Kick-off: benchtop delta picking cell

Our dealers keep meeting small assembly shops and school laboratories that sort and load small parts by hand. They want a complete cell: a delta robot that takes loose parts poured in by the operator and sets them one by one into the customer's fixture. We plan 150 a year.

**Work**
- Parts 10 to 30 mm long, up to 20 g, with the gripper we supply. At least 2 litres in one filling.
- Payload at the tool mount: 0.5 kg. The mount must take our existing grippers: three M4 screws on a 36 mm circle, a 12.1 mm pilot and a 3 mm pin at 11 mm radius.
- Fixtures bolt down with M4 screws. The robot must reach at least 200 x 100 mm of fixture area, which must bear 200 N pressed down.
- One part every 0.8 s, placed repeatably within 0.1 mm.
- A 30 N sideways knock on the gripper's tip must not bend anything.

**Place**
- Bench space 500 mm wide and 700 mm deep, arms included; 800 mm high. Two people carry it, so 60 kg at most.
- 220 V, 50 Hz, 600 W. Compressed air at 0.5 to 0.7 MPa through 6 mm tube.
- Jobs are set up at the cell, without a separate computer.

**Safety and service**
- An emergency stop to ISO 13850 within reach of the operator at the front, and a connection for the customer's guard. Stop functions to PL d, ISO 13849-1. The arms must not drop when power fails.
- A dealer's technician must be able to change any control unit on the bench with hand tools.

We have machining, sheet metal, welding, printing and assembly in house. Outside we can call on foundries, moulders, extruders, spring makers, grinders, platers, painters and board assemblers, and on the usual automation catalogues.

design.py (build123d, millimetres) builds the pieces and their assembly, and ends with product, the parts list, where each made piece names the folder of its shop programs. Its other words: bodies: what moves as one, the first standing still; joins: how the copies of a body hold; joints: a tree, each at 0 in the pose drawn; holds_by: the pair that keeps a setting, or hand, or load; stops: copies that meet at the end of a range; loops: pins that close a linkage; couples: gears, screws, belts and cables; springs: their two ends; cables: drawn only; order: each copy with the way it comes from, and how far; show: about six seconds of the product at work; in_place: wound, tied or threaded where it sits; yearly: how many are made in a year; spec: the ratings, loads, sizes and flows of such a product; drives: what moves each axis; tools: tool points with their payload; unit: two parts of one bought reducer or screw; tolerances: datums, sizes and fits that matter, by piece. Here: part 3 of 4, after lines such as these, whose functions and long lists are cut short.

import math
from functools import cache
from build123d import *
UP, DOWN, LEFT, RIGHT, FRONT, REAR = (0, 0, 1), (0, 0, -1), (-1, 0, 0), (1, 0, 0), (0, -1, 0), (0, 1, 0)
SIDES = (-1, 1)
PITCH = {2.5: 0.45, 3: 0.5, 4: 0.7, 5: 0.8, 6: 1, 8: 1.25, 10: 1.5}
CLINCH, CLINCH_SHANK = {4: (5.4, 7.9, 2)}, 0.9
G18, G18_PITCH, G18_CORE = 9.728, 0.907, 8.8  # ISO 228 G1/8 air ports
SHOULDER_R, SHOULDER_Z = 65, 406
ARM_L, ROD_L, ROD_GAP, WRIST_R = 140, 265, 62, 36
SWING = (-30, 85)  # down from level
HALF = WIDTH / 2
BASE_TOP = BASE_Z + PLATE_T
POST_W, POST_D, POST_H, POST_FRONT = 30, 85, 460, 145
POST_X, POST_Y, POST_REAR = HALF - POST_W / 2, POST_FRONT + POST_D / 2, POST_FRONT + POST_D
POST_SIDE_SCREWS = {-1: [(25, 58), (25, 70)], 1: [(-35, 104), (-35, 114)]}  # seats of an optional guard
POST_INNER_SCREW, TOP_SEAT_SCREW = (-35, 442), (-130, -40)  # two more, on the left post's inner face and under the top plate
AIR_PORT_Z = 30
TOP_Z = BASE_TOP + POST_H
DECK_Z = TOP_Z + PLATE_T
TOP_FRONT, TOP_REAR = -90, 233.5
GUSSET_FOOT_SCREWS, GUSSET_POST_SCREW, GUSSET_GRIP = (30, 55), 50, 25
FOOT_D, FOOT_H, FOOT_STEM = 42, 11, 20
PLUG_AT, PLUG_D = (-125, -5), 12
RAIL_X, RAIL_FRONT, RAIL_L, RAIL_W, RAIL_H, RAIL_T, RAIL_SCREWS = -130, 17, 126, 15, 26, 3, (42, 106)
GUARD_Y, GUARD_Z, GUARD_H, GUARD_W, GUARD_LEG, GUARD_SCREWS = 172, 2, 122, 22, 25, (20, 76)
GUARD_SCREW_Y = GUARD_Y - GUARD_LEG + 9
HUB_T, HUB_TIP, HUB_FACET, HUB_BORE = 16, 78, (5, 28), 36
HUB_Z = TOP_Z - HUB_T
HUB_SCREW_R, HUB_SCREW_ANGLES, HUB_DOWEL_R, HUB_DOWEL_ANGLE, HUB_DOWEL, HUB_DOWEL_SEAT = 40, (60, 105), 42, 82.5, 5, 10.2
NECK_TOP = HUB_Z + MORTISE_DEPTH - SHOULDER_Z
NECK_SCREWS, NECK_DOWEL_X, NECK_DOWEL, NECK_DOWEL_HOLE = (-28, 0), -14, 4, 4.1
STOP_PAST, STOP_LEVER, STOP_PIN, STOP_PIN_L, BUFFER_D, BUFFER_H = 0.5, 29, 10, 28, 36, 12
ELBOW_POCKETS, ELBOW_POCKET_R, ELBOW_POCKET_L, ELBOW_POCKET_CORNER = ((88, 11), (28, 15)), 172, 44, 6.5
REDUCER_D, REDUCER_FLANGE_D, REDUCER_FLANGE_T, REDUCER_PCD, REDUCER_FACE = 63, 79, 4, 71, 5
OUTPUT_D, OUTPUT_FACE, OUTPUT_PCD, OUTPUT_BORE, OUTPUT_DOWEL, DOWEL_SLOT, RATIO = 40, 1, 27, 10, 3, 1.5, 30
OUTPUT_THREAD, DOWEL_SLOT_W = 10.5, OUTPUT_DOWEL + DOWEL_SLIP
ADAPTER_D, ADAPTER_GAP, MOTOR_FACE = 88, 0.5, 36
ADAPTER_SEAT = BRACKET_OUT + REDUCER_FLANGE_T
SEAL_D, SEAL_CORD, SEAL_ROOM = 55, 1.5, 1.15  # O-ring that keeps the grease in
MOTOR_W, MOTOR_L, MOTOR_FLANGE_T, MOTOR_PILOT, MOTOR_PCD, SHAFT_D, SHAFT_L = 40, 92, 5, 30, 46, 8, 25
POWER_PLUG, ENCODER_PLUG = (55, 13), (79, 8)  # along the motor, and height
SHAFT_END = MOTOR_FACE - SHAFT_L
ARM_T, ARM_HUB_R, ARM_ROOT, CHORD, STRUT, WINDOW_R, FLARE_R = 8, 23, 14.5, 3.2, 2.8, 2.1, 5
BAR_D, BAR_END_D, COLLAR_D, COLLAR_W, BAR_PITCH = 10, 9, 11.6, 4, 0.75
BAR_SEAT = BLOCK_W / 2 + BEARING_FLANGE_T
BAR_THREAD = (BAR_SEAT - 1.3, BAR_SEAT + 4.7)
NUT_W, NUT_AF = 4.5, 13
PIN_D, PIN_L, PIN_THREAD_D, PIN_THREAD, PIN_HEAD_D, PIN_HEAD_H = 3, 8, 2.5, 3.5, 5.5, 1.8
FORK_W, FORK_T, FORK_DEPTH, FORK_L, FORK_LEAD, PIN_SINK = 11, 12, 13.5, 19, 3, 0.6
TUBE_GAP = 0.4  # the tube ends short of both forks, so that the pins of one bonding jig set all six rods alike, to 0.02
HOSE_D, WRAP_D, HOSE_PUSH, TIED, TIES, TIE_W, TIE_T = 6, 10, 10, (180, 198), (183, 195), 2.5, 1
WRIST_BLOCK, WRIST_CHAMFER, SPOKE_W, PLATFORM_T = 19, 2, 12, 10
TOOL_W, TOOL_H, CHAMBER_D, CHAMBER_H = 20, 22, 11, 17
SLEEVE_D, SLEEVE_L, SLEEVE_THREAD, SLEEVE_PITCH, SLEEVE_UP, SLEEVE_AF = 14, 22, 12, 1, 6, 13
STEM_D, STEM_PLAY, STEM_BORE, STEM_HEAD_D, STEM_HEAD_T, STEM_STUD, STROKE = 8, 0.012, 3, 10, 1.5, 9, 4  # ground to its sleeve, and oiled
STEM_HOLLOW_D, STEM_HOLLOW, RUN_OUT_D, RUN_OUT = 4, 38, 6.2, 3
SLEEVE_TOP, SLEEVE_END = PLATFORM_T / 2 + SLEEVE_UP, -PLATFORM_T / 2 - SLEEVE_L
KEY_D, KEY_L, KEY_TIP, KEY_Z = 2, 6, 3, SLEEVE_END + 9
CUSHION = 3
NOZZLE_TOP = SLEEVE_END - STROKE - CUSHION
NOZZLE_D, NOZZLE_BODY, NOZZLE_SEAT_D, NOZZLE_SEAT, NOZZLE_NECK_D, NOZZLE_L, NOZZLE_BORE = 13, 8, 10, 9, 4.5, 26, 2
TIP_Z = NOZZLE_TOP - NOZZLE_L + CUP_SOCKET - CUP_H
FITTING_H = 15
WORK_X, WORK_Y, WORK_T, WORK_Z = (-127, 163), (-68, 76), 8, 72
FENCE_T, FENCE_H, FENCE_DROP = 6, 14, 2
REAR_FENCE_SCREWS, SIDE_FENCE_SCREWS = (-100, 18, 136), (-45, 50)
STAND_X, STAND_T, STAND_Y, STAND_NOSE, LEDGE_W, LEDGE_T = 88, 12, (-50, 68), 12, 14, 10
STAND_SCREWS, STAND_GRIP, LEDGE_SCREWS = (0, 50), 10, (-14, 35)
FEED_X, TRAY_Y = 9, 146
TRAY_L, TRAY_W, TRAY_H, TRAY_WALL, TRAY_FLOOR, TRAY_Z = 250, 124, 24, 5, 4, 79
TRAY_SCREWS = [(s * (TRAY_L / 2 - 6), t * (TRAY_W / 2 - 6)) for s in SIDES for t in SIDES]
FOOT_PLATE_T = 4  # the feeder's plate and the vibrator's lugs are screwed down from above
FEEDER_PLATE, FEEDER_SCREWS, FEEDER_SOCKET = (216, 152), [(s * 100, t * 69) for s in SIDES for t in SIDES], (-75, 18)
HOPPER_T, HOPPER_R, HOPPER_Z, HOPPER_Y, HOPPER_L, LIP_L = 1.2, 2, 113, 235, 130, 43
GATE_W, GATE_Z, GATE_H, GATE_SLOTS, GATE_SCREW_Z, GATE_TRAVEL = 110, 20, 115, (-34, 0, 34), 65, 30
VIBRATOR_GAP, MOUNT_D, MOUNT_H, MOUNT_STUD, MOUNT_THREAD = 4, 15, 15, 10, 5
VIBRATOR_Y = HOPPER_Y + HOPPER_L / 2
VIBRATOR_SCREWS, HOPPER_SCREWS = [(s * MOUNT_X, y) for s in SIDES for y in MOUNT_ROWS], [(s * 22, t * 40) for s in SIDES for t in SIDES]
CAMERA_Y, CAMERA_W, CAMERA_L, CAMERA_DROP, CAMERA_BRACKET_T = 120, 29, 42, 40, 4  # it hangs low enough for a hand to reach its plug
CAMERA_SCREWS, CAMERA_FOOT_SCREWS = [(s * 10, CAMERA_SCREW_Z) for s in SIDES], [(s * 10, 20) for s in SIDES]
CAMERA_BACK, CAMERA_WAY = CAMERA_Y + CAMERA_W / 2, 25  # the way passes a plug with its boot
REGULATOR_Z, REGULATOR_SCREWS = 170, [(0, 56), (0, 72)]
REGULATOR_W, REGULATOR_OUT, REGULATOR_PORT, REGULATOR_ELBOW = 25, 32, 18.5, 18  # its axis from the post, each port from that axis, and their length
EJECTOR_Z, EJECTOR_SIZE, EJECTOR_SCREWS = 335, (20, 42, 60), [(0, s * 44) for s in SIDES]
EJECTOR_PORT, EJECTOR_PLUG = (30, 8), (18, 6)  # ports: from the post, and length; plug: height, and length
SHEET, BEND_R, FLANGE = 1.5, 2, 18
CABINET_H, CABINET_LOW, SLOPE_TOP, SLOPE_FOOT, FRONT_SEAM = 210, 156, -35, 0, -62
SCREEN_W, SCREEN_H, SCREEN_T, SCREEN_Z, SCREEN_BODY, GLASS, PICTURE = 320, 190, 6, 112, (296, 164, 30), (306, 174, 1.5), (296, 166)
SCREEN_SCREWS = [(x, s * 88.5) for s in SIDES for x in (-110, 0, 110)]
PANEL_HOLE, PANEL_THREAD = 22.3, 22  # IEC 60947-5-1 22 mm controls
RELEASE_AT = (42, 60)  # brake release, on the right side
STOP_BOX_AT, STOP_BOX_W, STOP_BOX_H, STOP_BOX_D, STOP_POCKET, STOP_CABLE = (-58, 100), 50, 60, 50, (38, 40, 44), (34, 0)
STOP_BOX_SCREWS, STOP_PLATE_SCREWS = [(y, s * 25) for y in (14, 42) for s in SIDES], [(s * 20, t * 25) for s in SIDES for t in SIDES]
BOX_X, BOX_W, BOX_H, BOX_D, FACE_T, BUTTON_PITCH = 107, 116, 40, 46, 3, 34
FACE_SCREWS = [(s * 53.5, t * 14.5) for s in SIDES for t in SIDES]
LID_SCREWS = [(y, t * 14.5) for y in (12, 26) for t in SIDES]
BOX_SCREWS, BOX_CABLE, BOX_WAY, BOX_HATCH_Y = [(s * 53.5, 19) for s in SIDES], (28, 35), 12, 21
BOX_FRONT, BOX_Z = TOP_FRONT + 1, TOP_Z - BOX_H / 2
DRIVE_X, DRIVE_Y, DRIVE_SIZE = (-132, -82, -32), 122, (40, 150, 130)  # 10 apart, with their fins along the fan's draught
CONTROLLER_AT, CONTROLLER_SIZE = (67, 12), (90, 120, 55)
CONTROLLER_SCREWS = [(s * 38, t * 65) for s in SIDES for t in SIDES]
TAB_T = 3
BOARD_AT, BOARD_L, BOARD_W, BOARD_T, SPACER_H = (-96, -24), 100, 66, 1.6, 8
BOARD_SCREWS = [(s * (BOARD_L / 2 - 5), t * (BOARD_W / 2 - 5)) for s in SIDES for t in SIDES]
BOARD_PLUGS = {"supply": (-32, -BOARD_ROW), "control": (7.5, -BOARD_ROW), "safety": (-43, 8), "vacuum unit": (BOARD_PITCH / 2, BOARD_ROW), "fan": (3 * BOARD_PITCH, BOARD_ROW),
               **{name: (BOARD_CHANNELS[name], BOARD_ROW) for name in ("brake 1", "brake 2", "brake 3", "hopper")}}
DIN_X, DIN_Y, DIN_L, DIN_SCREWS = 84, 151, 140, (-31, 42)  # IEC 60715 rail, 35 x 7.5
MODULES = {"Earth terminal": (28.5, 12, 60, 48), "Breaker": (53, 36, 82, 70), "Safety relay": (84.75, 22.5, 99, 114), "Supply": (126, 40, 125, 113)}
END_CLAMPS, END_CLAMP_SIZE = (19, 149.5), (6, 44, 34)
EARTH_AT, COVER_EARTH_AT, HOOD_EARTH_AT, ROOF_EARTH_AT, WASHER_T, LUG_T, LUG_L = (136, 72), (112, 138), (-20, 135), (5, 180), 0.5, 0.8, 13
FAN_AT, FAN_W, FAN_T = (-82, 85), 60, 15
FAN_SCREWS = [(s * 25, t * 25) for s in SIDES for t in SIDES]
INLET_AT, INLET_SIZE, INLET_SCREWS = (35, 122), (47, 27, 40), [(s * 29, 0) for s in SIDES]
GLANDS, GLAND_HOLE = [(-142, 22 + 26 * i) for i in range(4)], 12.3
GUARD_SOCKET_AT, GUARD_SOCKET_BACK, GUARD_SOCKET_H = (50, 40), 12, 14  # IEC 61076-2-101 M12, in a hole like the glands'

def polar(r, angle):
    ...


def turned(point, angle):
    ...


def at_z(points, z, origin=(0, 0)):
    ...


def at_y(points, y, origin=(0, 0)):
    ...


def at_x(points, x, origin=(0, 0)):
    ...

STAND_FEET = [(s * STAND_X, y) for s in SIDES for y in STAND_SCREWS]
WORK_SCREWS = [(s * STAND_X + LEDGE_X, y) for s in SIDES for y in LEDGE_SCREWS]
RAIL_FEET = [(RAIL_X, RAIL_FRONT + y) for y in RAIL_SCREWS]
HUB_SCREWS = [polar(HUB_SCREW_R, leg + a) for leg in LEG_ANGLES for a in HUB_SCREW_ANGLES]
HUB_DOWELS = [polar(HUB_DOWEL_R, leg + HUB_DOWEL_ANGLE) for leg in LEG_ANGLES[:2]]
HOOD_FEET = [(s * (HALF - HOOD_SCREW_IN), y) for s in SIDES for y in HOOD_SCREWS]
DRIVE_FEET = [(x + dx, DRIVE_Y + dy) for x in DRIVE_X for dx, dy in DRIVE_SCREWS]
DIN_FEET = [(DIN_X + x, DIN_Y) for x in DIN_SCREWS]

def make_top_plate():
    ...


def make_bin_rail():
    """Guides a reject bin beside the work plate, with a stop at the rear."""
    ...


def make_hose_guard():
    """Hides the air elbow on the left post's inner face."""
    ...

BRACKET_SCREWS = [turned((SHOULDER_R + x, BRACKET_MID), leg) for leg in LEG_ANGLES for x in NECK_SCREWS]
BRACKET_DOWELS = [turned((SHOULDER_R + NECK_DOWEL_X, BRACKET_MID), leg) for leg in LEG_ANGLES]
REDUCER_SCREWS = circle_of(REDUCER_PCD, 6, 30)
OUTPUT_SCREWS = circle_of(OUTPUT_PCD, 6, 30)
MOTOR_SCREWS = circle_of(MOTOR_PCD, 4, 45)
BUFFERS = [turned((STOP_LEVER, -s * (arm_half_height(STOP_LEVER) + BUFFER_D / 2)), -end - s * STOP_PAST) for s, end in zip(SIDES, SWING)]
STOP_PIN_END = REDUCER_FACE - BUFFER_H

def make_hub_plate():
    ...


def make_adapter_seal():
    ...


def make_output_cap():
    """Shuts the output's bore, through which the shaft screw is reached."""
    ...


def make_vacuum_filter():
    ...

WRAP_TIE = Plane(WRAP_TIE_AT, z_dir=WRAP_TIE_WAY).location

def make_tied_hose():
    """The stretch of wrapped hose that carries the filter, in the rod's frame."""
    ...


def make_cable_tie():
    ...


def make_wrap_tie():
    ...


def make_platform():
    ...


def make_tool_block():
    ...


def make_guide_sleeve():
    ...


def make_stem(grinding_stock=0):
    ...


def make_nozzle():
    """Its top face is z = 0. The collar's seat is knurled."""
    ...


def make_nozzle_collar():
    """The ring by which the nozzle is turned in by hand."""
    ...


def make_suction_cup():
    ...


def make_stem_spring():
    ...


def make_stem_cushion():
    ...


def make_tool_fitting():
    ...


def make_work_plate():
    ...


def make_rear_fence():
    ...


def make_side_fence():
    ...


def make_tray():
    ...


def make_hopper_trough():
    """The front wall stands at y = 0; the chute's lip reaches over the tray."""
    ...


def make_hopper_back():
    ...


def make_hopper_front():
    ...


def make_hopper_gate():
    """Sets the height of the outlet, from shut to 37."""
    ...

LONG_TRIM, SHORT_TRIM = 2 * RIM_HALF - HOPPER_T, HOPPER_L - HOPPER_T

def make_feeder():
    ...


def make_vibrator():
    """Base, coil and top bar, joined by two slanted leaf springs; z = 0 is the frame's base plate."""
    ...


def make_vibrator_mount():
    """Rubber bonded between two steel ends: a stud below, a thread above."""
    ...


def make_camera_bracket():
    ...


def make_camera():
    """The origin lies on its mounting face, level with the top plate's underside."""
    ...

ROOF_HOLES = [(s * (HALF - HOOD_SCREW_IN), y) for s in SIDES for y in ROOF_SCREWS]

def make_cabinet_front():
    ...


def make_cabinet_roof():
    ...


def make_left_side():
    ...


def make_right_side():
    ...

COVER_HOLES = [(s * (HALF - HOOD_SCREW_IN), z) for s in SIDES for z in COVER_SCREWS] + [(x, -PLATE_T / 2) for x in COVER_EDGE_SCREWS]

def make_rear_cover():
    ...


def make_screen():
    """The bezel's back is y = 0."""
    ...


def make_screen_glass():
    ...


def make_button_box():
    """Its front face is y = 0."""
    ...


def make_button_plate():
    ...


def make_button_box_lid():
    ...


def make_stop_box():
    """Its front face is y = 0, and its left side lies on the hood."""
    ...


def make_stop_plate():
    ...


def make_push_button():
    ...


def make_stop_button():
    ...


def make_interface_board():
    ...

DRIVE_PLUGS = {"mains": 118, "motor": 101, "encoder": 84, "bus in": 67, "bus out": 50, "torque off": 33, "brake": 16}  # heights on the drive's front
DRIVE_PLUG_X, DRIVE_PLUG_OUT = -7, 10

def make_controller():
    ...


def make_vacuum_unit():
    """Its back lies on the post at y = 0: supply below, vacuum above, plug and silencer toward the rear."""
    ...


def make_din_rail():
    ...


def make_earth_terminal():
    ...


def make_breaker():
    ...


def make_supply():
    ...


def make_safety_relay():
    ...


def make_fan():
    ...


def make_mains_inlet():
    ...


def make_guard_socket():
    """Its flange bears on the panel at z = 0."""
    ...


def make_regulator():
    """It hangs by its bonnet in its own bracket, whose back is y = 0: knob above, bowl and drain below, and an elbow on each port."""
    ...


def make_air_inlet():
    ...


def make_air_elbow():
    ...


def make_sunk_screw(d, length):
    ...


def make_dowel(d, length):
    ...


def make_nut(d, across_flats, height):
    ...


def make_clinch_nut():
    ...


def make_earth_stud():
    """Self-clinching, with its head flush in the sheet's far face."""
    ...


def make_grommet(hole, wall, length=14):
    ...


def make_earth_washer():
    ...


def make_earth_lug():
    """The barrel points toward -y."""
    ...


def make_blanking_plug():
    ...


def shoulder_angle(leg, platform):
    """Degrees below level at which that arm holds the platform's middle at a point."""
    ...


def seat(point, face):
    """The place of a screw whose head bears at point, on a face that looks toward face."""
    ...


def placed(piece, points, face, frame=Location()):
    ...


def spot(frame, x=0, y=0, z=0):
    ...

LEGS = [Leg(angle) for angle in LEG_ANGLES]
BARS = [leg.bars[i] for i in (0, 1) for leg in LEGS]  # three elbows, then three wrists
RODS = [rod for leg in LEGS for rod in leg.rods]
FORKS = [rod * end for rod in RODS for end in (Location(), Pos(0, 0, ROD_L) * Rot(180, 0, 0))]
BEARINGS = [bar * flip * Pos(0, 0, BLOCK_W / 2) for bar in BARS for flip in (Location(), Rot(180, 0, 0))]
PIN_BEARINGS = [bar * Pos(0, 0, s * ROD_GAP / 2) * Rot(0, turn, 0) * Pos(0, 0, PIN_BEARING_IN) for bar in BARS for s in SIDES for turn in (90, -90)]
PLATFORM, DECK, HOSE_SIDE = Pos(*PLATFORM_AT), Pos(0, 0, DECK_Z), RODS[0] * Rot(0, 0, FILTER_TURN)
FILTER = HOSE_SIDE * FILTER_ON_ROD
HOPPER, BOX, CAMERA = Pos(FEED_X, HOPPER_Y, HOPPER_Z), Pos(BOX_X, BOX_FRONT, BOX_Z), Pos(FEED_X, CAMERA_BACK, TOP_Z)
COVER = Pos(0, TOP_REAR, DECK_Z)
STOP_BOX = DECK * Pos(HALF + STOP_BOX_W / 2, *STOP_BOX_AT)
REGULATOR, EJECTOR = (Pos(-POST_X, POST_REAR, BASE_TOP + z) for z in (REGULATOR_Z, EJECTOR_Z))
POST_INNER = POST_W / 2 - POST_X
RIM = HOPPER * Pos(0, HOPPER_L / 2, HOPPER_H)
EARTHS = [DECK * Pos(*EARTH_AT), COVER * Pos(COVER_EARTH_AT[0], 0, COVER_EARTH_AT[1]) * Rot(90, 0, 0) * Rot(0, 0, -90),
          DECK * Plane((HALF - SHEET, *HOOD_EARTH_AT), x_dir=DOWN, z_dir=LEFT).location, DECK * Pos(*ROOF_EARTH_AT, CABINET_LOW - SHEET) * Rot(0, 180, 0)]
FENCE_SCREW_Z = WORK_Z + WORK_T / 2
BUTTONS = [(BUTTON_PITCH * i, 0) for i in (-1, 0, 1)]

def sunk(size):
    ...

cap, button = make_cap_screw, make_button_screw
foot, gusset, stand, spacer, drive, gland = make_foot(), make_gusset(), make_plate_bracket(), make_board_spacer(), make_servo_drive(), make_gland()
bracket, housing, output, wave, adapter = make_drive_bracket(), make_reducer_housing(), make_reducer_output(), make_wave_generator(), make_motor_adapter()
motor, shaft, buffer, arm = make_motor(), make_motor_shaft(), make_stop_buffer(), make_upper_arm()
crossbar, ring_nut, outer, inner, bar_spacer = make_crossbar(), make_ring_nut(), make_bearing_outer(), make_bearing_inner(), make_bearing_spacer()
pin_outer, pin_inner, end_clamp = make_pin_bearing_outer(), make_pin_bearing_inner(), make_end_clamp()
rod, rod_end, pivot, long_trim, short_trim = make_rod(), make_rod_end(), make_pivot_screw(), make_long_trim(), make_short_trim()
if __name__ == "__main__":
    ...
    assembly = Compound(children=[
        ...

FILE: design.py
        *placed(cap(5, 35), [(s * POST_X, POST_FRONT + GUSSET_GRIP, z) for z in (BASE_TOP + GUSSET_POST_SCREW, TOP_Z - GUSSET_POST_SCREW) for s in SIDES], REAR),  # Gusset back screw
        *[screw for s in SIDES for screw in placed(cap(4, 6), at_x(POST_SIDE_SCREWS[s], s * HALF, (POST_Y, BASE_TOP)), (s, 0, 0))],  # Guard seat screw
        *placed(cap(4, 6), at_x([POST_INNER_SCREW], POST_INNER, (POST_Y, BASE_TOP)), RIGHT) + placed(cap(4, 6), at_z([TOP_SEAT_SCREW], TOP_Z), DOWN),  # Inner seat screw
        Pos(0, 0, TOP_Z) * make_top_plate(),  # Top plate-1
        Pos(*PLUG_AT, BASE_TOP) * make_blanking_plug(),  # Blanking plug-1
        Pos(RAIL_X, RAIL_FRONT, BASE_TOP) * make_bin_rail(),  # Bin rail-1
        *placed(button(4, 10), at_z(RAIL_FEET, BASE_TOP + RAIL_T), UP),  # Bin rail screw
        # Hub and shoulders
        Pos(0, 0, HUB_Z) * make_hub_plate(),  # Hub plate-1
        Pos(0, 0, HUB_Z) * make_grommet(HUB_BORE, 2.2),  # Hub grommet-1
        *placed(make_dowel(HUB_DOWEL, 20), at_z(HUB_DOWELS, TOP_Z - 10), UP),  # Hub dowel
        *placed(cap(6, 25), at_z(HUB_SCREWS, DECK_Z - sunk(6)), UP),  # Hub screw
        *[leg.shoulder * bracket for leg in LEGS],  # Drive bracket
        *placed(make_dowel(NECK_DOWEL, 16), at_z(BRACKET_DOWELS, SHOULDER_Z + NECK_TOP - 9), UP),  # Bracket dowel
        *placed(cap(6, 20), at_z(BRACKET_SCREWS, TOP_Z - sunk(6)), UP),  # Bracket screw
        *[leg.drive * housing for leg in LEGS],  # Reducer housing
        *[leg.output * output for leg in LEGS],  # Reducer output
        *[leg.drive * wave for leg in LEGS],  # Wave generator
        *[leg.drive * adapter for leg in LEGS],  # Motor adapter
        *[leg.drive * Pos(0, 0, ADAPTER_SEAT + SEAL_ROOM / 2) * make_adapter_seal() for leg in LEGS],  # Adapter seal
        *[leg.output * Pos(0, 0, OUTPUT_FACE) * make_output_cap() for leg in LEGS],  # Output cap
        *[screw for leg in LEGS for screw in placed(cap(4, 20), at_z(REDUCER_SCREWS, MOTOR_FACE - sunk(4)), UP, leg.drive)],  # Reducer screw
        *[leg.drive * Pos(0, 0, MOTOR_FACE) * motor for leg in LEGS],  # Motor
        *[leg.drive * Pos(0, 0, MOTOR_FACE) * shaft for leg in LEGS],  # Motor shaft
        *[screw for leg in LEGS for screw in placed(cap(4, 12), at_z(MOTOR_SCREWS, MOTOR_FACE + MOTOR_FLANGE_T), UP, leg.drive)],  # Motor screw
        *[leg.drive * seat((0, 0, SHAFT_END - 1.5), DOWN) * cap(3, 8) for leg in LEGS],  # Shaft screw with thread lock
        *[pin for leg in LEGS for pin in placed(make_dowel(STOP_PIN, STOP_PIN_L), at_y(BUFFERS, STOP_PIN_END), REAR, leg.shoulder)],  # Stop pin
        *[stop for leg in LEGS for stop in placed(buffer, at_y(BUFFERS, REDUCER_FACE), FRONT, leg.shoulder)],  # Stop buffer
        # Arms and rods
        *[leg.arm * arm for leg in LEGS],  # Upper arm
        *[leg.output * Pos(OUTPUT_PCD / 2, 0, OUTPUT_FACE - 5) * make_dowel(OUTPUT_DOWEL, 10) for leg in LEGS],  # Arm dowel
        *[screw for leg in LEGS for screw in placed(cap(4, 14), at_z(OUTPUT_SCREWS, -ARM_T / 2), DOWN, leg.output)],  # Arm screw
        *[place * outer for place in BEARINGS],  # Bearing outer ring
        *[place * inner for place in BEARINGS],  # Bearing inner ring
        *[bar * crossbar for bar in BARS],  # Crossbar
        *[bar * Rot(180, 0, 0) * Pos(0, 0, BAR_SEAT) * ring_nut for bar in BARS],  # Ring nut
        *[bar * bar_spacer for bar in BARS],  # Bearing spacer
        *[place * pin_outer for place in PIN_BEARINGS],  # Pin bearing outer ring
        *[place * pin_inner for place in PIN_BEARINGS],  # Pin bearing inner ring
        *[place * Pos(0, 0, FORK_L + TUBE_GAP) * rod for place in RODS],  # Rod
        *[fork * rod_end for fork in FORKS],  # Rod end
        *[fork * seat((FORK_T / 2 - PIN_SINK, 0, 0), RIGHT) * pivot for fork in FORKS],  # Pivot screw
        FILTER * make_vacuum_filter(),  # Vacuum filter-1
        HOSE_SIDE * make_tied_hose(),  # Tied hose-1

        *[HOSE_SIDE * Pos(0, 0, z) * make_cable_tie() for z in TIES],  # Cable tie
        HOSE_SIDE * WRAP_TIE * make_wrap_tie(),  # Wrap tie-1
        # Platform and tool
        PLATFORM * make_platform(),  # Platform-1
        PLATFORM * Pos(0, 0, PLATFORM_T / 2) * Rot(0, 0, 30) * make_tool_block(),  # Tool block-1
        PLATFORM * make_guide_sleeve(),  # Guide sleeve-1
        PLATFORM * make_stem(),  # Stem-1
        PLATFORM * seat((0, KEY_TIP, KEY_Z), REAR) * make_dowel(KEY_D, KEY_L),  # Key pin-1
        PLATFORM * Pos(0, 0, SLEEVE_TOP + STEM_HEAD_T) * make_stem_spring(),  # Stem spring-1
        PLATFORM * Pos(0, 0, NOZZLE_TOP + CUSHION / 2) * make_stem_cushion(),  # Stem cushion-1
        PLATFORM * Pos(0, 0, NOZZLE_TOP) * make_nozzle(),  # Nozzle-1
        PLATFORM * Pos(0, 0, NOZZLE_TOP - NOZZLE_BODY) * make_nozzle_collar(),  # Nozzle collar-1
        PLATFORM * Pos(0, 0, TIP_Z) * make_suction_cup(),  # Suction cup-1
        PLATFORM * Pos(0, 0, PLATFORM_T / 2 + TOOL_H) * make_tool_fitting(),  # Tool fitting-1
        # Work plate, feeder, hopper and camera
        *[Pos(s * STAND_X, 0, BASE_TOP) * stand for s in SIDES],  # Plate bracket
        *placed(cap(4, 20), at_z(STAND_FEET, BASE_TOP + STAND_GRIP), UP),  # Plate bracket screw
        Pos(0, 0, WORK_Z) * make_work_plate(),  # Work plate-1
        *placed(make_sunk_screw(4, 16), at_z(WORK_SCREWS, WORK_Z + WORK_T), UP),  # Work plate screw
        Pos(0, WORK_Y[1], WORK_Z - FENCE_DROP) * make_rear_fence(),  # Rear fence-1
        Pos(WORK_X[0], 0, WORK_Z - FENCE_DROP) * make_side_fence(),  # Side fence-1
        *placed(make_sunk_screw(3, 12), [(x, WORK_Y[1] + FENCE_T, FENCE_SCREW_Z) for x in REAR_FENCE_SCREWS], REAR),  # Rear fence screw
        *placed(make_sunk_screw(3, 12), [(WORK_X[0] - FENCE_T, y, FENCE_SCREW_Z) for y in SIDE_FENCE_SCREWS], LEFT),  # Side fence screw
        Pos(FEED_X, TRAY_Y, BASE_TOP) * make_feeder(),  # Feeder-1
        *placed(cap(5, 12), at_z(FEEDER_SCREWS, BASE_TOP + FOOT_PLATE_T, (FEED_X, TRAY_Y)), UP),  # Feeder screw
        Pos(FEED_X, TRAY_Y, TRAY_Z) * make_tray(),  # Tray-1
        *placed(button(3, 30), at_z(TRAY_SCREWS, TRAY_Z + TRAY_H, (FEED_X, TRAY_Y)), UP),  # Tray screw
        *placed(make_vibrator_mount(), at_z(VIBRATOR_SCREWS, BASE_TOP, (FEED_X, VIBRATOR_Y)), UP),  # Vibrator mount
        Pos(FEED_X, VIBRATOR_Y, BASE_TOP) * make_vibrator(),  # Vibrator-1
        *placed(cap(4, 8), at_z(VIBRATOR_SCREWS, BASE_TOP + MOUNT_H + FOOT_PLATE_T, (FEED_X, VIBRATOR_Y)), UP),  # Vibrator screw
        HOPPER * make_hopper_trough(),  # Hopper trough-1
        HOPPER * make_hopper_front(),  # Hopper front-1
        HOPPER * Pos(0, HOPPER_L, 0) * make_hopper_back(),  # Hopper back-1
        *placed(make_clinch_nut(), [(x, HOPPER_T, GATE_SCREW_Z) for x in GATE_SLOTS], REAR, HOPPER),  # Gate nut
        HOPPER * make_hopper_gate(),  # Hopper gate-1
        *placed(cap(4, 6), [(x, -HOPPER_T, GATE_SCREW_Z) for x in GATE_SLOTS], FRONT, HOPPER),  # Gate screw
        *placed(button(4, 8), at_z(HOPPER_SCREWS, HOPPER_T, (0, HOPPER_L / 2)), UP, HOPPER),  # Hopper screw
        *[RIM * Rot(0, 0, a) * Pos(0, SHORT_TRIM / 2, 0) * long_trim for a in (0, 180)],  # Long trim
        *[RIM * Rot(0, 0, a) * Pos(0, LONG_TRIM / 2, 0) * short_trim for a in (90, 270)],  # Short trim
        CAMERA * make_camera_bracket(),  # Camera bracket-1
        CAMERA * make_camera(),  # Camera-1
        *placed(cap(3, 8), at_y(CAMERA_SCREWS, CAMERA_BRACKET_T), REAR, CAMERA),  # Camera screw
        *placed(button(4, 10), at_z(CAMERA_FOOT_SCREWS, -CAMERA_BRACKET_T), DOWN, CAMERA),  # Camera bracket screw
        # Air
        seat((-HALF, POST_Y, BASE_TOP + AIR_PORT_Z), LEFT) * make_air_inlet(),  # Air inlet-1
        Plane((POST_INNER, POST_Y, BASE_TOP + AIR_PORT_Z), x_dir=REAR, z_dir=RIGHT).location * make_air_elbow(),  # Air elbow-1
        Pos(POST_INNER, GUARD_Y, BASE_TOP + GUARD_Z) * make_hose_guard(),  # Hose guard-1
        *placed(cap(4, 6), [(POST_INNER + SHEET, GUARD_SCREW_Y, BASE_TOP + GUARD_Z + z) for z in GUARD_SCREWS], RIGHT),  # Hose guard screw
        REGULATOR * make_regulator(),  # Regulator-1
        *placed(button(4, 10), at_y(REGULATOR_SCREWS, TAB_T), REAR, REGULATOR),  # Regulator screw
        EJECTOR * make_vacuum_unit(),  # Vacuum unit-1
        *placed(cap(3, 8), at_y(EJECTOR_SCREWS, TAB_T), REAR, EJECTOR),  # Vacuum unit screw
        # Buttons
        BOX * make_button_box(),  # Button box-1
        *placed(cap(4, 20), at_z(BOX_SCREWS, DECK_Z - sunk(4), (BOX_X, BOX_FRONT)), UP),  # Button box screw
        BOX * make_button_plate(),  # Button plate-1
        *placed(cap(3, 8), at_y(FACE_SCREWS, -FACE_T), FRONT, BOX),  # Button plate screw
        BOX * Pos(BOX_W / 2, 0, 0) * make_button_box_lid(),  # Button box lid-1
        *placed(cap(3, 8), at_x(LID_SCREWS, BOX_W / 2 + FACE_T), RIGHT, BOX),  # Lid screw
        *placed(make_push_button(), at_y(BUTTONS, -FACE_T), FRONT, BOX),  # Push button
        *[BOX * Pos(p) * Rot(-90, 0, 0) * make_nut(PANEL_THREAD, 25, 3) for p in at_y(BUTTONS, 0)],  # Button nut
        # Electrics
        seat((FEED_X, CAMERA_Y, DECK_Z), DOWN) * make_grommet(CAMERA_WAY, 1.5),  # Camera grommet-1
        seat((BOX_X + BOX_CABLE[0], BOX_FRONT + BOX_CABLE[1], DECK_Z), DOWN) * make_grommet(BOX_WAY, 1.1, 23),  # Button grommet-1
        *[DECK * Pos(x, DRIVE_Y) * drive for x in DRIVE_X],  # Servo drive
        *placed(button(4, 10), at_z(DRIVE_FEET, TAB_T), UP, DECK),  # Servo drive screw with thread lock
        DECK * Pos(*CONTROLLER_AT) * make_controller(),  # Controller-1
        *placed(button(4, 10), at_z(CONTROLLER_SCREWS, TAB_T, CONTROLLER_AT), UP, DECK),  # Controller screw
        *placed(spacer, at_z(BOARD_SCREWS, 0, BOARD_AT), UP, DECK),  # Board spacer
        DECK * Pos(*BOARD_AT, SPACER_H) * make_interface_board(),  # Interface board-1
        *placed(button(3, 6), at_z(BOARD_SCREWS, SPACER_H + BOARD_T, BOARD_AT), UP, DECK),  # Board screw
        DECK * Pos(DIN_X, DIN_Y) * make_din_rail(),  # DIN rail-1
        *placed(button(4, 8), at_z(DIN_FEET, 1), UP, DECK),  # DIN rail screw
        DECK * Pos(MODULES["Earth terminal"][0], DIN_Y) * make_earth_terminal(),  # Earth terminal-1
        *[DECK * Pos(x, DIN_Y) * end_clamp for x in END_CLAMPS],  # End clamp
        DECK * Pos(MODULES["Breaker"][0], DIN_Y) * make_breaker(),  # Breaker-1
        DECK * Pos(MODULES["Supply"][0], DIN_Y) * make_supply(),  # Supply-1
        DECK * Pos(MODULES["Safety relay"][0], DIN_Y) * make_safety_relay(),  # Safety relay-1
        *[place * make_earth_lug() for place in EARTHS],  # Earth lug
        *[place * Pos(0, 0, LUG_T) * make_earth_washer() for place in EARTHS],  # Earth washer
        EARTHS[0] * Pos(0, 0, WASHER_T + LUG_T) * button(4, 8),  # Earth screw-1
        *[place * Pos(0, 0, -SHEET) * make_earth_stud() for place in EARTHS[1:]],  # Earth stud
        *[place * Pos(0, 0, WASHER_T + LUG_T) * make_nut(4, 7, 3.2) for place in EARTHS[1:]],  # Earth nut
        # Hood
        DECK * make_cabinet_front(),  # Cabinet front-1
        DECK * Pos(-HALF, 0) * make_left_side(),  # Left side-1
        DECK * Pos(HALF, 0) * make_right_side(),  # Right side-1
        DECK * make_cabinet_roof(),  # Cabinet roof-1
        *placed(make_clinch_nut(), at_z(ROOF_HOLES, CABINET_LOW - 2 * SHEET), DOWN, DECK),  # Roof nut
        *placed(button(4, 8), at_z(ROOF_HOLES, CABINET_LOW), UP, DECK),  # Roof screw
        *placed(make_clinch_nut(), at_z(HOOD_FEET, SHEET), UP, DECK),  # Hood nut
        *placed(make_clinch_nut(), at_y(COVER_HOLES[:4], -SHEET), FRONT, COVER),  # Cover nut
        *placed(button(4, 25), at_z(HOOD_FEET[:2], TOP_Z) + at_z(HOOD_FEET[2:], TOP_Z + ELBOW_POCKETS[0][1]), DOWN),  # Hood screw
        DECK * Pos(0, TOP_FRONT, SCREEN_Z) * make_screen(),  # Screen-1
        DECK * Pos(0, TOP_FRONT, SCREEN_Z) * make_screen_glass(),  # Screen glass-1
        *placed(button(3, 5), at_y(SCREEN_SCREWS, TOP_FRONT + SHEET, (0, SCREEN_Z)), REAR, DECK),  # Screen screw
        STOP_BOX * make_stop_box(),  # Stop box-1
        *placed(button(4, 8), at_x(STOP_BOX_SCREWS, HALF - SHEET, STOP_BOX_AT), LEFT, DECK),  # Stop box screw
        *placed(make_grommet(BOX_WAY, 1.1, 9), at_x([STOP_CABLE], HALF - SHEET, STOP_BOX_AT), RIGHT, DECK),  # Stop grommet
        STOP_BOX * make_stop_plate(),  # Stop plate-1
        *placed(cap(3, 8), at_y(STOP_PLATE_SCREWS, -FACE_T), FRONT, STOP_BOX),  # Stop plate screw
        STOP_BOX * seat((0, -FACE_T, 0), FRONT) * make_stop_button(),  # Emergency stop-1
        DECK * seat((HALF, *RELEASE_AT), RIGHT) * make_push_button(),  # Brake release button-1
        *placed(make_nut(PANEL_THREAD, 25, 3), [(0, 0, 0)], REAR, STOP_BOX) + placed(make_nut(PANEL_THREAD, 25, 3), at_x([RELEASE_AT], HALF - SHEET), LEFT, DECK),  # Stop nut
        COVER * make_rear_cover(),  # Rear cover-1
        *placed(button(4, 8), at_y(COVER_HOLES, SHEET), REAR, COVER),  # Cover screw
        COVER * Pos(FAN_AT[0], 0, FAN_AT[1]) * Rot(90, 0, 0) * make_fan(),  # Fan-1
        *placed(button(4, 10), at_y(FAN_SCREWS, SHEET, FAN_AT), REAR, COVER),  # Fan screw
        COVER * Pos(INLET_AT[0], 0, INLET_AT[1]) * make_mains_inlet(),  # Mains inlet-1
        *placed(button(3, 6), at_y(INLET_SCREWS, SHEET, INLET_AT), REAR, COVER),  # Inlet screw
        *placed(gland, at_y(GLANDS, SHEET), REAR, COVER),  # Gland
        *placed(make_nut(12, 18, 6), at_y(GLANDS + [GUARD_SOCKET_AT], 0), FRONT, COVER),  # Gland nut
        *placed(make_guard_socket(), at_y([GUARD_SOCKET_AT], SHEET), REAR, COVER),  # Guard socket
    ])


# ---------------------------------------------------------------- the product

AL, AL_HARD, AL_SHEET, STEEL_SHEET, STAINLESS, STAINLESS_BAR = "aluminium 6061-T6", "aluminium 7075-T6", "aluminium 5052-H32", "steel DC01", "stainless steel 304", "stainless steel 303"
WHITE, SILVER, GREY, DARK = "#e4e3da paint", "aluminium", "#8b8a84 anodised aluminium", "#55534f anodised aluminium"
HOSE, BUS, EARTH = "#2c4596 plastic", "#3f7fb0 plastic", "#7fa32b plastic"
K = (1, 2, 3)
FIXED, GENERAL = "frame", "ISO 2768-mK"


def made(name, material, finish, **more):
    return {name: {"folder": name.lower().replace(" ", "_"), "material": material, "finish": finish, **more}}


def unit(name, bought, finish, material, grams, **more):
    return {name: {"bought": bought, "finish": finish, "material": material, "grams": grams, **more}}


def threads(points, face, d, depth, pitch=None, male=False):
    return [{"male": male, "d": d, "pitch": pitch or PITCH[d], "from": list(p), "to": list(Vector(p) - Vector(face) * depth)} for p in points]


def located(points, position=0.04):
    """Reamed and bored holes that set the linkage's geometry."""
    return [{"at": list(p), "size": "JS7", "position": position} for p in points]


def flats(points, place):
    """Plane faces that fit or seat."""
    return [{"at": list(p), "place": place} for p in points]


def copies(name, first, last=None):
    """copies("Pin", 3) are Pin-1 to Pin-3; copies("Pin", 4, 6) are Pin-4 to Pin-6."""
    return [f"{name}-{n}" for n in (range(first, last + 1) if last else range(1, first + 1))]


def share(name, k, count):
    """The kth set of so many copies."""
    return copies(name, (k - 1) * count + 1, k * count)


def put(names, way=None, travel=None):
    step = {"put": [names] if isinstance(names, str) else names}
    return {**step, "from": list(way), "travel": travel} if way is not None else step


def group(name, *steps):
    return {"group": name, "steps": list(steps)}


def bar_steps(n, axis, pin):
    """Bearings, crossbar, spacer and nut of the nth block; the crossbar brings its pin bearings."""
    rings = lambda kind, numbers: [f"{kind} {ring} ring-{i}" for i in numbers for ring in ("outer", "inner")]
    return [put(rings("Bearing", [2 * n - 1]), axis, 20),
            group(f"crossbar {n}", put(f"Crossbar-{n}"), *[put(rings("Pin bearing", [4 * n - 3 + i]), -pin if i % 2 else pin, 10) for i in range(4)]),
            put(f"@crossbar {n}", axis, 60), put(f"Bearing spacer-{n}", -axis, 50), put(rings("Bearing", [2 * n]), -axis, 35), put(f"Ring nut-{n}", -axis, 30)]


def drive_group(k, leg):
    w = leg.axis
    return group(f"drive {k}", put(f"Drive bracket-{k}"), put(f"Bracket dowel-{k}", UP, 20), put(share("Stop pin", k, 2), -w, 20),
                 # The dowel is pressed while the flexspline is still empty, on an anvil that stands on the floor of its cup
                 group(f"reducer {k}", put([f"Reducer output-{k}", f"Reducer housing-{k}"]), put(f"Arm dowel-{k}", -w, 15)), put(f"@reducer {k}", w, 40), put(f"Wave generator-{k}", w, 30),
                 group(f"adapter {k}", put(f"Motor adapter-{k}"), put(f"Adapter seal-{k}", -w, 10)), put(f"@adapter {k}", w, 20), put(share("Reducer screw", k, 6), w, 30),
                 put([f"Motor-{k}", f"Motor shaft-{k}"], w, 40), put(share("Motor screw", k, 4), w, 110), put(f"Shaft screw with thread lock-{k}", -w, 25), put(share("Stop buffer", k, 2), -w, 20),
                 put(f"Output cap-{k}", -w, 15), group(f"arm {k}", put(f"Upper arm-{k}"), *bar_steps(k, w, leg.pin)), put(f"@arm {k}", -w, 50), put(share("Arm screw", k, 6), -w, 25))


def rod_group(n, leg):
    return group(f"rod {n}", put(f"Rod-{n}"), put(f"Rod end-{2 * n - 1}", -leg.along, 20), put(f"Rod end-{2 * n}", leg.along, 20))


def rod_steps(k, leg):
    """Both rods of a leg slide onto their tongues from the sides."""
    return [step for n, s in zip((2 * k - 1, 2 * k), SIDES) for step in (rod_group(n, leg), put(f"@rod {n}", leg.axis * s, 14))]


def leg_bodies(k):
    bar = lambda n: [f"Crossbar-{n}", f"Ring nut-{n}", f"Bearing spacer-{n}", *share("Bearing inner ring", n, 2), *share("Pin bearing outer ring", n, 4)]
    rod = lambda n: [f"Rod-{n}", *share("Rod end", n, 2), *share("Pivot screw", n, 2), *share("Pin bearing inner ring", n, 2), *share("Pin bearing inner ring", n + 6, 2),
                     *(["Vacuum filter-1", "Tied hose-1", "Wrap tie-1", *copies("Cable tie", 2)] if n == 1 else [])]
    return {f"rotor {k}": [f"Motor shaft-{k}", f"Wave generator-{k}", f"Shaft screw with thread lock-{k}"],
            f"arm {k}": [f"Upper arm-{k}", f"Reducer output-{k}", f"Output cap-{k}", f"Arm dowel-{k}", *share("Arm screw", k, 6), *share("Bearing outer ring", k, 2)],
            f"elbow bar {k}": bar(k), f"rod {k}a": rod(2 * k - 1), f"rod {k}b": rod(2 * k), f"wrist bar {k}": bar(k + 3)}


def hinge(name, on, moves, at, axis, **more):
    return {"name": name, "type": "hinge", "on": on, "moves": moves, "at": list(at), "axis": list(axis), **more}


def leg_joints(k, leg):
    a, b = leg.rods
    return [hinge(f"shoulder {k}", FIXED, f"arm {k}", leg.shoulder.position, leg.axis, range=[round(end - leg.swing, 1) for end in SWING]),
            hinge(f"motor {k}", FIXED, f"rotor {k}", spot(leg.drive, 0, 0, MOTOR_FACE), leg.axis),
            hinge(f"elbow {k}", f"arm {k}", f"elbow bar {k}", leg.elbow, leg.axis),
            hinge(f"elbow pin {k}a", f"elbow bar {k}", f"rod {k}a", a.position, leg.pin),
            hinge(f"elbow pin {k}b", f"elbow bar {k}", f"rod {k}b", b.position, leg.pin),
            hinge(f"wrist pin {k}", f"rod {k}a", f"wrist bar {k}", spot(a, 0, 0, ROD_L), leg.pin)]


def reach(x, y, tip, seconds):
    return {"move": {f"shoulder {k}": round(shoulder_angle(leg.angle, (x, y, tip - TIP_Z)) - leg.swing, 1) for k, leg in zip(K, LEGS)}, "seconds": seconds}


def visit(x, y, low, high):
    """Over a point, down to it, and up again."""
    return [reach(x, y, high, 0.4), reach(x, y, low, 0.3), reach(x, y, high, 0.3)]


def cable(d, finish, *points):
    """Points are (place, direction), or (place, direction, body) off the frame."""
    return {"d": d, "finish": finish, "through": [[p[2] if len(p) > 2 else FIXED, [round(v, 1) for v in p[0]], [round(v, 3) for v in Vector(p[1]).normalized()]] for p in points]}


def deck(x, y, z):
    return x, y, DECK_Z + z


def drive_plug(k, name):
    return deck(DRIVE_X[k - 1] + DRIVE_PLUG_X, DRIVE_Y - DRIVE_SIZE[1] / 2 - DRIVE_PLUG_OUT, DRIVE_PLUGS[name])


def terminal(name, end, across=0):
    """On the front (-1) or rear (1) shoulder of a rail module."""
    x, _, d, h = MODULES[name]
    return deck(x + across, DIN_Y + end * (d / 2 - 7), h - 14)


def earth_lug(n):
    return spot(EARTHS[n], 0, -LUG_L, 1.8)


def socket(n):
    """The controller's sockets, 0 to 6 from the front."""
    return deck(CONTROLLER_AT[0] - 32, CONTROLLER_AT[1] - 48 + 16 * n, CONTROLLER_SIZE[2] + 6)


def motor_cables(k, leg):
    """Power with brake, and encoder: from the motor's plugs round the bracket's neck, up through the hub to the drive."""
    way = lambda *v: (*turned(v[:2], leg.angle), v[2])
    out = []
    for name, (along, high), x, turn in (("motor", POWER_PLUG, 0, 30), ("encoder", ENCODER_PLUG, 1, 90)):
        top, plug = SHOULDER_Z + MOTOR_W / 2 + high / 2, drive_plug(k, name)
        bore = polar(12, leg.angle + turn)
        level = plug[2]
        start = [(way(SHOULDER_R - 10, MOTOR_FACE + along, top), way(-1, 0, 0)), (way(30 - 16 * x, 66 + 12 * x, top + 8), way(-0.45, -1, 0.3))]
        out.append(cable(5, "black rubber", *start, (way(18 - 16 * x, 32, HUB_Z - 26), way(-0.25, -1, 0.5)), ((*bore, HUB_Z), UP), ((*bore, DECK_Z + 10), UP),
                         ((plug[0] / 2 + 5, 2 + 7 * k, level - 6), (-1, 0, 0.3)), (plug, REAR)))
    return out


def on_rod(x, y, z, dx, dy, dz):
    """A point of the hose, in the frame of the rod that carries the filter."""
    return spot(RODS[0], x, y, z), spot(RODS[0], dx, dy, dz) - RODS[0].position, "rod 1a"


def on_platform(point, way):
    return spot(PLATFORM, *point), way, "platform"


def gland_way(n):
    """Up behind the left post, in through the nth gland, and forward over the drives."""
    (x, z), out, over = GLANDS[n], TOP_REAR + 46 + 8 * n, DRIVE_SIZE[2] + 15
    lane = x + (0, 9, 18, -9)[n]
    riser = [(deck(lane, TOP_REAR - 31, height), UP) for height in sorted({z + 26, over - 19})]
    return [(deck(x, out, z - 23 - 8 * n), UP), (deck(x, TOP_REAR + 23, z), FRONT), (deck(x, TOP_REAR - 7, z), FRONT), *riser, (deck(lane, TOP_REAR - 52, over), FRONT)]


def ejector_port(end):
    """The mouth of the supply (-1) or vacuum (1) port."""
    return spot(EJECTOR, 0, EJECTOR_PORT[0], end * (EJECTOR_SIZE[2] / 2 + EJECTOR_PORT[1]))


def regulator_port(end):
    """The mouth of the inlet (-1) or outlet (1) elbow."""
    return spot(REGULATOR, 0, REGULATOR_OUT + end * REGULATOR_PORT, end * REGULATOR_ELBOW)


def arch(d, finish, start, end, height):
    """A lead that rises from one terminal and comes down on another."""
    across = Vector(end[0] - start[0], end[1] - start[1], 0)
    return cable(d, finish, (start, UP), (deck((start[0] + end[0]) / 2, (start[1] + end[1]) / 2, height), across), (end, DOWN))


def drive_link(k, leaves, enters, d, finish):
    """From drive k to the one on its left."""
    a, b = Vector(drive_plug(k, leaves)) - Vector(4, 0, 0), Vector(drive_plug(k - 1, enters)) + Vector(4, 0, 0)
    return cable(d, finish, (a, FRONT), ((a + b) / 2 - Vector(0, 18, 0), b - a), (b, REAR))


REDUCER = f"strain wave reducer size 17, {RATIO}:1, flat unit with crossed roller output bearing and lip seal"
SERVO = "AC servo motor 220 V 100 W, 0.32 N m, 3000 rpm, 40 mm flange, with shaft seal, 24 V brake 0.32 N m and 17-bit absolute encoder"
SCREEN = "panel-mount touch screen 13.3 inch, 24 V 10 W"
BEARING = "flanged ball bearing F6700ZZ 10 x 15 x 4"
PIN_BEARING = "flanged ball bearing MF63ZZ 3 x 6 x 2.5 with extended inner ring, one of a preloaded duplex pair"
ORIGIN = [(0, 0, 0)]
TOOL_TOP = PLATFORM_T / 2 + TOOL_H + FITTING_H
INLET_BACK = Vector(deck(INLET_AT[0], TOP_REAR - INLET_SIZE[2], INLET_AT[1]))
BOARD_TOP = SPACER_H + BOARD_T
RAIL_ROW = ["End clamp-1", *[f"{name}-1" for name in MODULES], "End clamp-2"]
STANDARD = {
    "ISO4762 M8x25": ["Post screw"], "ISO4762 M6x25": ["Hub screw"], "ISO4762 M6x20": ["Bracket screw"], "ISO4762 M5x35": ["Gusset back screw"],
    "ISO4762 M5x20": ["Gusset screw"], "ISO4762 M5x12": ["Feeder screw"], "ISO4762 M4x8": ["Vibrator screw"], "ISO4762 M4x20": ["Button box screw", "Reducer screw", "Plate bracket screw"],
    "ISO4762 M4x14": ["Arm screw"], "ISO4762 M4x12": ["Motor screw"], "ISO4762 M4x6": ["Guard seat screw", "Inner seat screw", "Gate screw", "Hose guard screw"],
    "ISO4762 M3x8": ["Shaft screw with thread lock", "Camera screw", "Vacuum unit screw", "Button plate screw", "Lid screw", "Stop plate screw"], "ISO7380 M4x25": ["Hood screw"],
    "ISO7380 M4x10": ["Bin rail screw", "Camera bracket screw", "Regulator screw", "Servo drive screw with thread lock", "Controller screw", "Fan screw"],
    "ISO7380 M4x8": ["Hopper screw", "DIN rail screw", "Cover screw", "Roof screw", "Earth screw", "Stop box screw"], "ISO7380 M3x30": ["Tray screw"], "ISO7380 M3x6": ["Board screw", "Inlet screw"], "ISO7380 M3x5": ["Screen screw"],
    "ISO10642 M4x16": ["Work plate screw"], "ISO10642 M3x12": ["Rear fence screw", "Side fence screw"], "ISO4032 M4": ["Earth nut"], "ISO4035 M10": ["Foot nut"], "ISO4035 M12x1.5": ["Gland nut"],
    "ISO2338 6x24": ["Post dowel"], "ISO2338 5x20": ["Hub dowel"], "ISO2338 4x16": ["Bracket dowel"], "ISO2338 3x10": ["Arm dowel"], "ISO2338 2x6": ["Key pin"],
    "CLINCH M4": ["Hood nut", "Roof nut", "Cover nut"], "GLAND M12": ["Gland"], "ORING 7.5x3": ["Stem cushion"], "ORING 52x1.5": ["Adapter seal"], "STUD M4x10": ["Earth stud"],
}
BRIGHT = ("Button plate screw", "Stop plate screw", "Lid screw", "Gate screw", "Work plate screw", "Tray screw", "Motor screw", "Reducer screw", "Hose guard screw", "Guard seat screw", "Inner seat screw")


def board_plug(name):
    return deck(BOARD_AT[0] + BOARD_PLUGS[name][0], BOARD_AT[1] + BOARD_PLUGS[name][1], BOARD_TOP + 2)


product = {
    "name": "Benchtop delta picking robot cell",
    "yearly": 150,
    "pieces": {
        **made("Base plate", AL, WHITE), **made("Top plate", AL, WHITE), **made("Left post", AL, WHITE), **made("Right post", AL, WHITE), **made("Gusset", AL, WHITE),
        **made("Bin rail", AL_SHEET, "black paint"), **made("Hose guard", STEEL_SHEET, WHITE),
        **made("Hub plate", AL, GREY), **made("Drive bracket", AL, GREY), **made("Motor adapter", AL, GREY), **made("Upper arm", AL_HARD, GREY),
        **made("Crossbar", AL_HARD, GREY, threads=threads([(0, 0, -BAR_THREAD[1])], DOWN, BAR_D, BAR_THREAD[1] - BAR_THREAD[0], BAR_PITCH, True)),
        **made("Ring nut", AL_HARD, DARK, threads=threads(ORIGIN, DOWN, BAR_D, NUT_W, BAR_PITCH)),
        **made("Bearing spacer", AL_HARD, SILVER), **made("Rod", AL, DARK), **made("Rod end", AL_HARD, GREY),
        **made("Platform", AL_HARD, DARK),
        **made("Tool block", AL, "#1c1c1c anodised aluminium", threads=threads(ORIGIN, DOWN, SLEEVE_THREAD, SLEEVE_UP + 2, SLEEVE_PITCH)),
        **made("Guide sleeve", "brass C360", "nickel", threads=threads([(0, 0, SLEEVE_TOP)], UP, SLEEVE_THREAD, SLEEVE_UP + 2, SLEEVE_PITCH, True)),
        **made("Stem", STAINLESS_BAR, "stainless steel", threads=threads([(0, 0, NOZZLE_TOP - STEM_STUD)], DOWN, 6, STEM_STUD, male=True)),
        **made("Nozzle", STAINLESS_BAR, "stainless steel", threads=threads([(0, 0, -RUN_OUT)], UP, 6, STEM_STUD + 1.5 - RUN_OUT)),
        **made("Nozzle collar", "acetal (POM)", "#4f8f45 plastic"), **made("Stem spring", STAINLESS, "stainless steel"),
        **made("Plate bracket", AL, GREY), **made("Work plate", "mild steel S235", "#6d6a63 nickel steel"), **made("Rear fence", AL, GREY), **made("Side fence", AL, GREY),
        **made("Tray", "acetal (POM)", "white plastic"),
        **made("Hopper trough", STAINLESS, "stainless steel"), **made("Hopper front", STAINLESS, "stainless steel"), **made("Hopper back", STAINLESS, "stainless steel"),
        **made("Hopper gate", STAINLESS, "#8f8465 stainless steel"), **made("Long trim", "PVC", "#9b2a26 plastic"), **made("Short trim", "PVC", "#9b2a26 plastic"),
        **made("Camera bracket", "mild steel S235", "black paint"),
        **made("Button box", AL, SILVER), **made("Button plate", AL_SHEET, "#f0efe9 paint"), **made("Button box lid", AL_SHEET, SILVER),
        **made("Stop box", AL, WHITE), **made("Stop plate", AL_SHEET, "yellow paint"),
        **made("Cabinet front", STEEL_SHEET, WHITE), **made("Left side", STEEL_SHEET, WHITE), **made("Right side", STEEL_SHEET, WHITE),
        **made("Cabinet roof", STEEL_SHEET, WHITE), **made("Rear cover", STEEL_SHEET, WHITE), **made("Interface board", "FR4", "green plastic"),
        **unit("Motor", SERVO, "black paint", "aluminium", 570),
        **unit("Motor shaft", SERVO, "steel", "steel", 33, threads=threads([(0, 0, -SHAFT_L)], DOWN, 3, 8)),
        **unit("Reducer housing", REDUCER, "blackened steel", "steel", 320),
        **unit("Reducer output", REDUCER, "steel", "steel", 110, threads=threads(at_z(OUTPUT_SCREWS, OUTPUT_FACE), DOWN, 4, OUTPUT_THREAD)),
        **unit("Wave generator", REDUCER, "steel", "steel", 60),
        **unit("Stop buffer", "polyurethane buffer sleeve 36 x 9.7 x 12, 55 Shore D", "grey rubber", "TPU", 13.5),
        **unit("Stop pin", "hardened dowel pin ISO 8734 10 m6 x 28", "steel", "steel", 17),
        **unit("Output cap", "sealing cap for a 10 mm bore", "black rubber", "rubber NBR", 0.3),
        **unit("Bearing outer ring", BEARING, "steel", "steel", 1.1), **unit("Bearing inner ring", BEARING, "steel", "steel", 0.7),
        **unit("Pin bearing outer ring", PIN_BEARING, "steel", "steel", 0.25), **unit("Pin bearing inner ring", PIN_BEARING, "steel", "steel", 0.1),

        **unit("Pivot screw", "hardened low-head shoulder screw 3 x 8, M2.5, with thread lock", "stainless steel", "stainless steel", 0.8,
               threads=threads([(0, 0, -PIN_L)], UP, PIN_THREAD_D, PIN_THREAD, male=True)),
        **unit("Vacuum filter", "inline vacuum filter for 6 mm tube", "#e8e8e2 plastic", "PC", 9),
        **unit("Tied hose", "polyurethane tube 6 x 4 in spiral wrap", "black plastic", "TPU", 3), **unit("Cable tie", "cable tie 2.5 mm", "black plastic", "PA6", 0.3, flexible=True),
        **unit("Wrap tie", "cable tie 2.5 mm, cut short", "black plastic", "PA6", 0.2, flexible=True),
        **unit("Suction cup", "suction cup 8 mm, conductive NBR", "black rubber", "rubber NBR", 0.4),
        **unit("Tool fitting", "push-in fitting M5 for 6 mm tube", "nickel", "brass", 5, threads=threads(ORIGIN, UP, 5, 3.5, male=True)),
        **unit("Air inlet", "push-in fitting G1/8 for 6 mm tube", "nickel", "brass", 8, threads=threads(ORIGIN, UP, G18, 6, G18_PITCH, True)),
        **unit("Air elbow", "swivel push-in elbow G1/8 for 6 mm tube", "nickel", "brass", 12, threads=threads(ORIGIN, UP, G18, 6, G18_PITCH, True)),
        **unit("Regulator", "miniature filter-regulator 0.7 MPa, 5 micron, with water separator and automatic drain, bracket and elbows for 6 mm tube", "black plastic", "PA6-GF30", 130),
        **unit("Vacuum unit", "vacuum ejector with silencer, 24 V 1 W supply and blow-off valves and vacuum switch", "grey plastic", "PBT-GF30", 110),
        **unit("Feeder", "flexible feeder 24 V 40 W with four voice coils, driver and backlight", "black paint", "aluminium", 4200,
               threads=threads(at_z(TRAY_SCREWS, TRAY_Z - BASE_TOP), UP, 3, 8)),
        **unit("Vibrator", "linear vibratory drive 24 V 10 W with built-in driver", "dark grey paint", "steel", 2900,
               threads=threads(at_z(HOPPER_SCREWS, HOPPER_Z - BASE_TOP), UP, 4, 9)),
        **unit("Vibrator mount", "rubber-metal mount 15 x 15, NR 55 Shore A, 54 N/mm, with M4 x 10 stud and M4 thread in its steel ends", "black rubber", "rubber NR", 8,
               threads=threads(ORIGIN, UP, 4, MOUNT_STUD, male=True) + threads([(0, 0, MOUNT_H)], UP, 4, MOUNT_THREAD)),
        **unit("Gate nut", "hardened stainless self-clinching nut M4 for stainless sheet to 90 HRB, 5.4 mm hole", "stainless steel", "stainless steel", 0.65,
               threads=threads([(0, 0, CLINCH[4][2])], UP, 4, CLINCH[4][2] + CLINCH_SHANK)),
        **unit("Camera", "GigE camera 29 mm, RJ45, PoE 3 W, with 8 mm C-mount lens", "black paint", "aluminium", 150, threads=threads(at_y(CAMERA_SCREWS, 0), REAR, 3, 6)),
        **unit("Screen", SCREEN, "#232423 paint", "aluminium", 1750, threads=threads(at_y(SCREEN_SCREWS, 0), REAR, 3, 4)), **unit("Screen glass", SCREEN, "#3d403f plastic", "glass", 150),
        **unit("Push button", "stainless push button 22 mm, 24 V 2 A", "stainless steel", "stainless steel", 30, threads=threads(ORIGIN, UP, PANEL_THREAD, 20, 1, True)),
        **unit("Emergency stop", "emergency stop button 22 mm, two break contacts, 24 V 3 A", "red plastic", "PA6", 50, threads=threads(ORIGIN, UP, PANEL_THREAD, 16, 1, True)),
        **unit("Brake release button", "stainless push button 22 mm, two make contacts, 24 V 2 A", "stainless steel", "stainless steel", 30, threads=threads(ORIGIN, UP, PANEL_THREAD, 20, 1, True)),
        **unit("Guard socket", "M12 panel socket, 8 poles, 24 V 2 A", "nickel", "brass", 14,
               threads=threads(ORIGIN, UP, 12, GUARD_SOCKET_BACK, 1.5, True) + threads([(0, 0, GUARD_SOCKET_H)], UP, 12, 9, 1)),
        **unit("Button nut", "panel nut M22 x 1", "nickel", "brass", 4, threads=threads(ORIGIN, DOWN, PANEL_THREAD, 3, 1)),
        **unit("Stop nut", "panel nut M22 x 1", "nickel", "brass", 4, threads=threads(ORIGIN, DOWN, PANEL_THREAD, 3, 1)),
        **unit("Servo drive", "EtherCAT servo drive 220 V 100 W, 1.1 A, 3.3 A peak, with two-channel safe torque off (PL d) and encoder battery", "dark grey plastic", "aluminium", 800),
        **unit("Controller", "fanless vision and motion controller 24 V 25 W with EtherCAT and I/O", "black paint", "aluminium", 1000),
        **unit("DIN rail", "top-hat rail 35 x 7.5, 140 long", "zinc steel", "steel", 44),
        **unit("Earth terminal", "earth terminal block, eight ways of 1.5 mm2, rail clip", "#7fa32b plastic", "PA6", 35),
        **unit("End clamp", "end clamp for a 35 mm rail, rail clip", "grey plastic", "PA6", 7),
        **unit("Breaker", "two-pole circuit breaker 230 V 6 A, rail clip", "white plastic", "PA6", 220),
        **unit("Supply", "power supply 230 V to 24 V 6.5 A 150 W, rail clip", "aluminium", "aluminium", 600),
        **unit("Safety relay", "safety relay 24 V with two two-channel inputs, three safety contacts, feedback loop, signal output and manual reset, rail clip", "yellow plastic", "PA6", 180),
        **unit("Fan", "fan 60 x 15, 24 V 2 W, with M4 inserts", "black plastic", "PBT-GF30", 45, threads=threads(at_z(FAN_SCREWS, FAN_T), UP, 4, FAN_T)),
        **unit("Mains inlet", "IEC C14 inlet 250 V 6 A with switch, fuse and filter", "black plastic", "PA6", 90, threads=threads(at_y(INLET_SCREWS, 0), REAR, 3, 6)),
        **unit("Board spacer", "hexagon spacer M3 x 8, male and female", "brass", "brass", 2, threads=threads(ORIGIN, UP, 3, 5, male=True) + threads([(0, 0, SPACER_H)], UP, 3, 6)),
        **unit("Foot", "levelling foot 42 mm, M10, rubber sole", "#5a5a58 steel", "steel", 90, threads=threads([(0, 0, FOOT_H + FOOT_STEM)], UP, 10, FOOT_STEM, male=True)),
        **unit("Blanking plug", "blanking plug for a 12 mm hole", "white plastic", "silicone", 1.4),
        **unit("Hub grommet", "sleeve grommet for a 36 mm hole", "black rubber", "rubber EPDM", 5),
        **unit("Camera grommet", "sleeve grommet for a 25 mm hole", "black rubber", "rubber EPDM", 2.6), **unit("Button grommet", "sleeve grommet for a 12 mm hole, 23 long", "black rubber", "rubber EPDM", 1.3),
        **unit("Stop grommet", "sleeve grommet for a 12 mm hole, 9 long", "black rubber", "rubber EPDM", 0.7),
        **unit("Earth washer", "serrated lock washer DIN 6798 A 4.3", "zinc steel", "steel", 0.15), **unit("Earth lug", "crimped ring terminal M4 for 1.5 mm2", "tin", "copper", 0.9),
        **{name: {"bought": size, **({"finish": "zinc steel"} if name in BRIGHT else {})} for size, names in STANDARD.items() for name in names},
    },
    "bodies": {
        FIXED: ["Base plate-1"],
        **{name: members for k in K for name, members in leg_bodies(k).items()},
        "platform": ["Platform-1", "Tool block-1", "Guide sleeve-1", "Key pin-1", "Tool fitting-1", "Stem spring-1", *copies("Bearing outer ring", 7, 12)],
        "nozzle": ["Stem-1", "Nozzle-1", "Nozzle collar-1", "Suction cup-1", "Stem cushion-1"],
        "gate": ["Hopper gate-1"],
    },
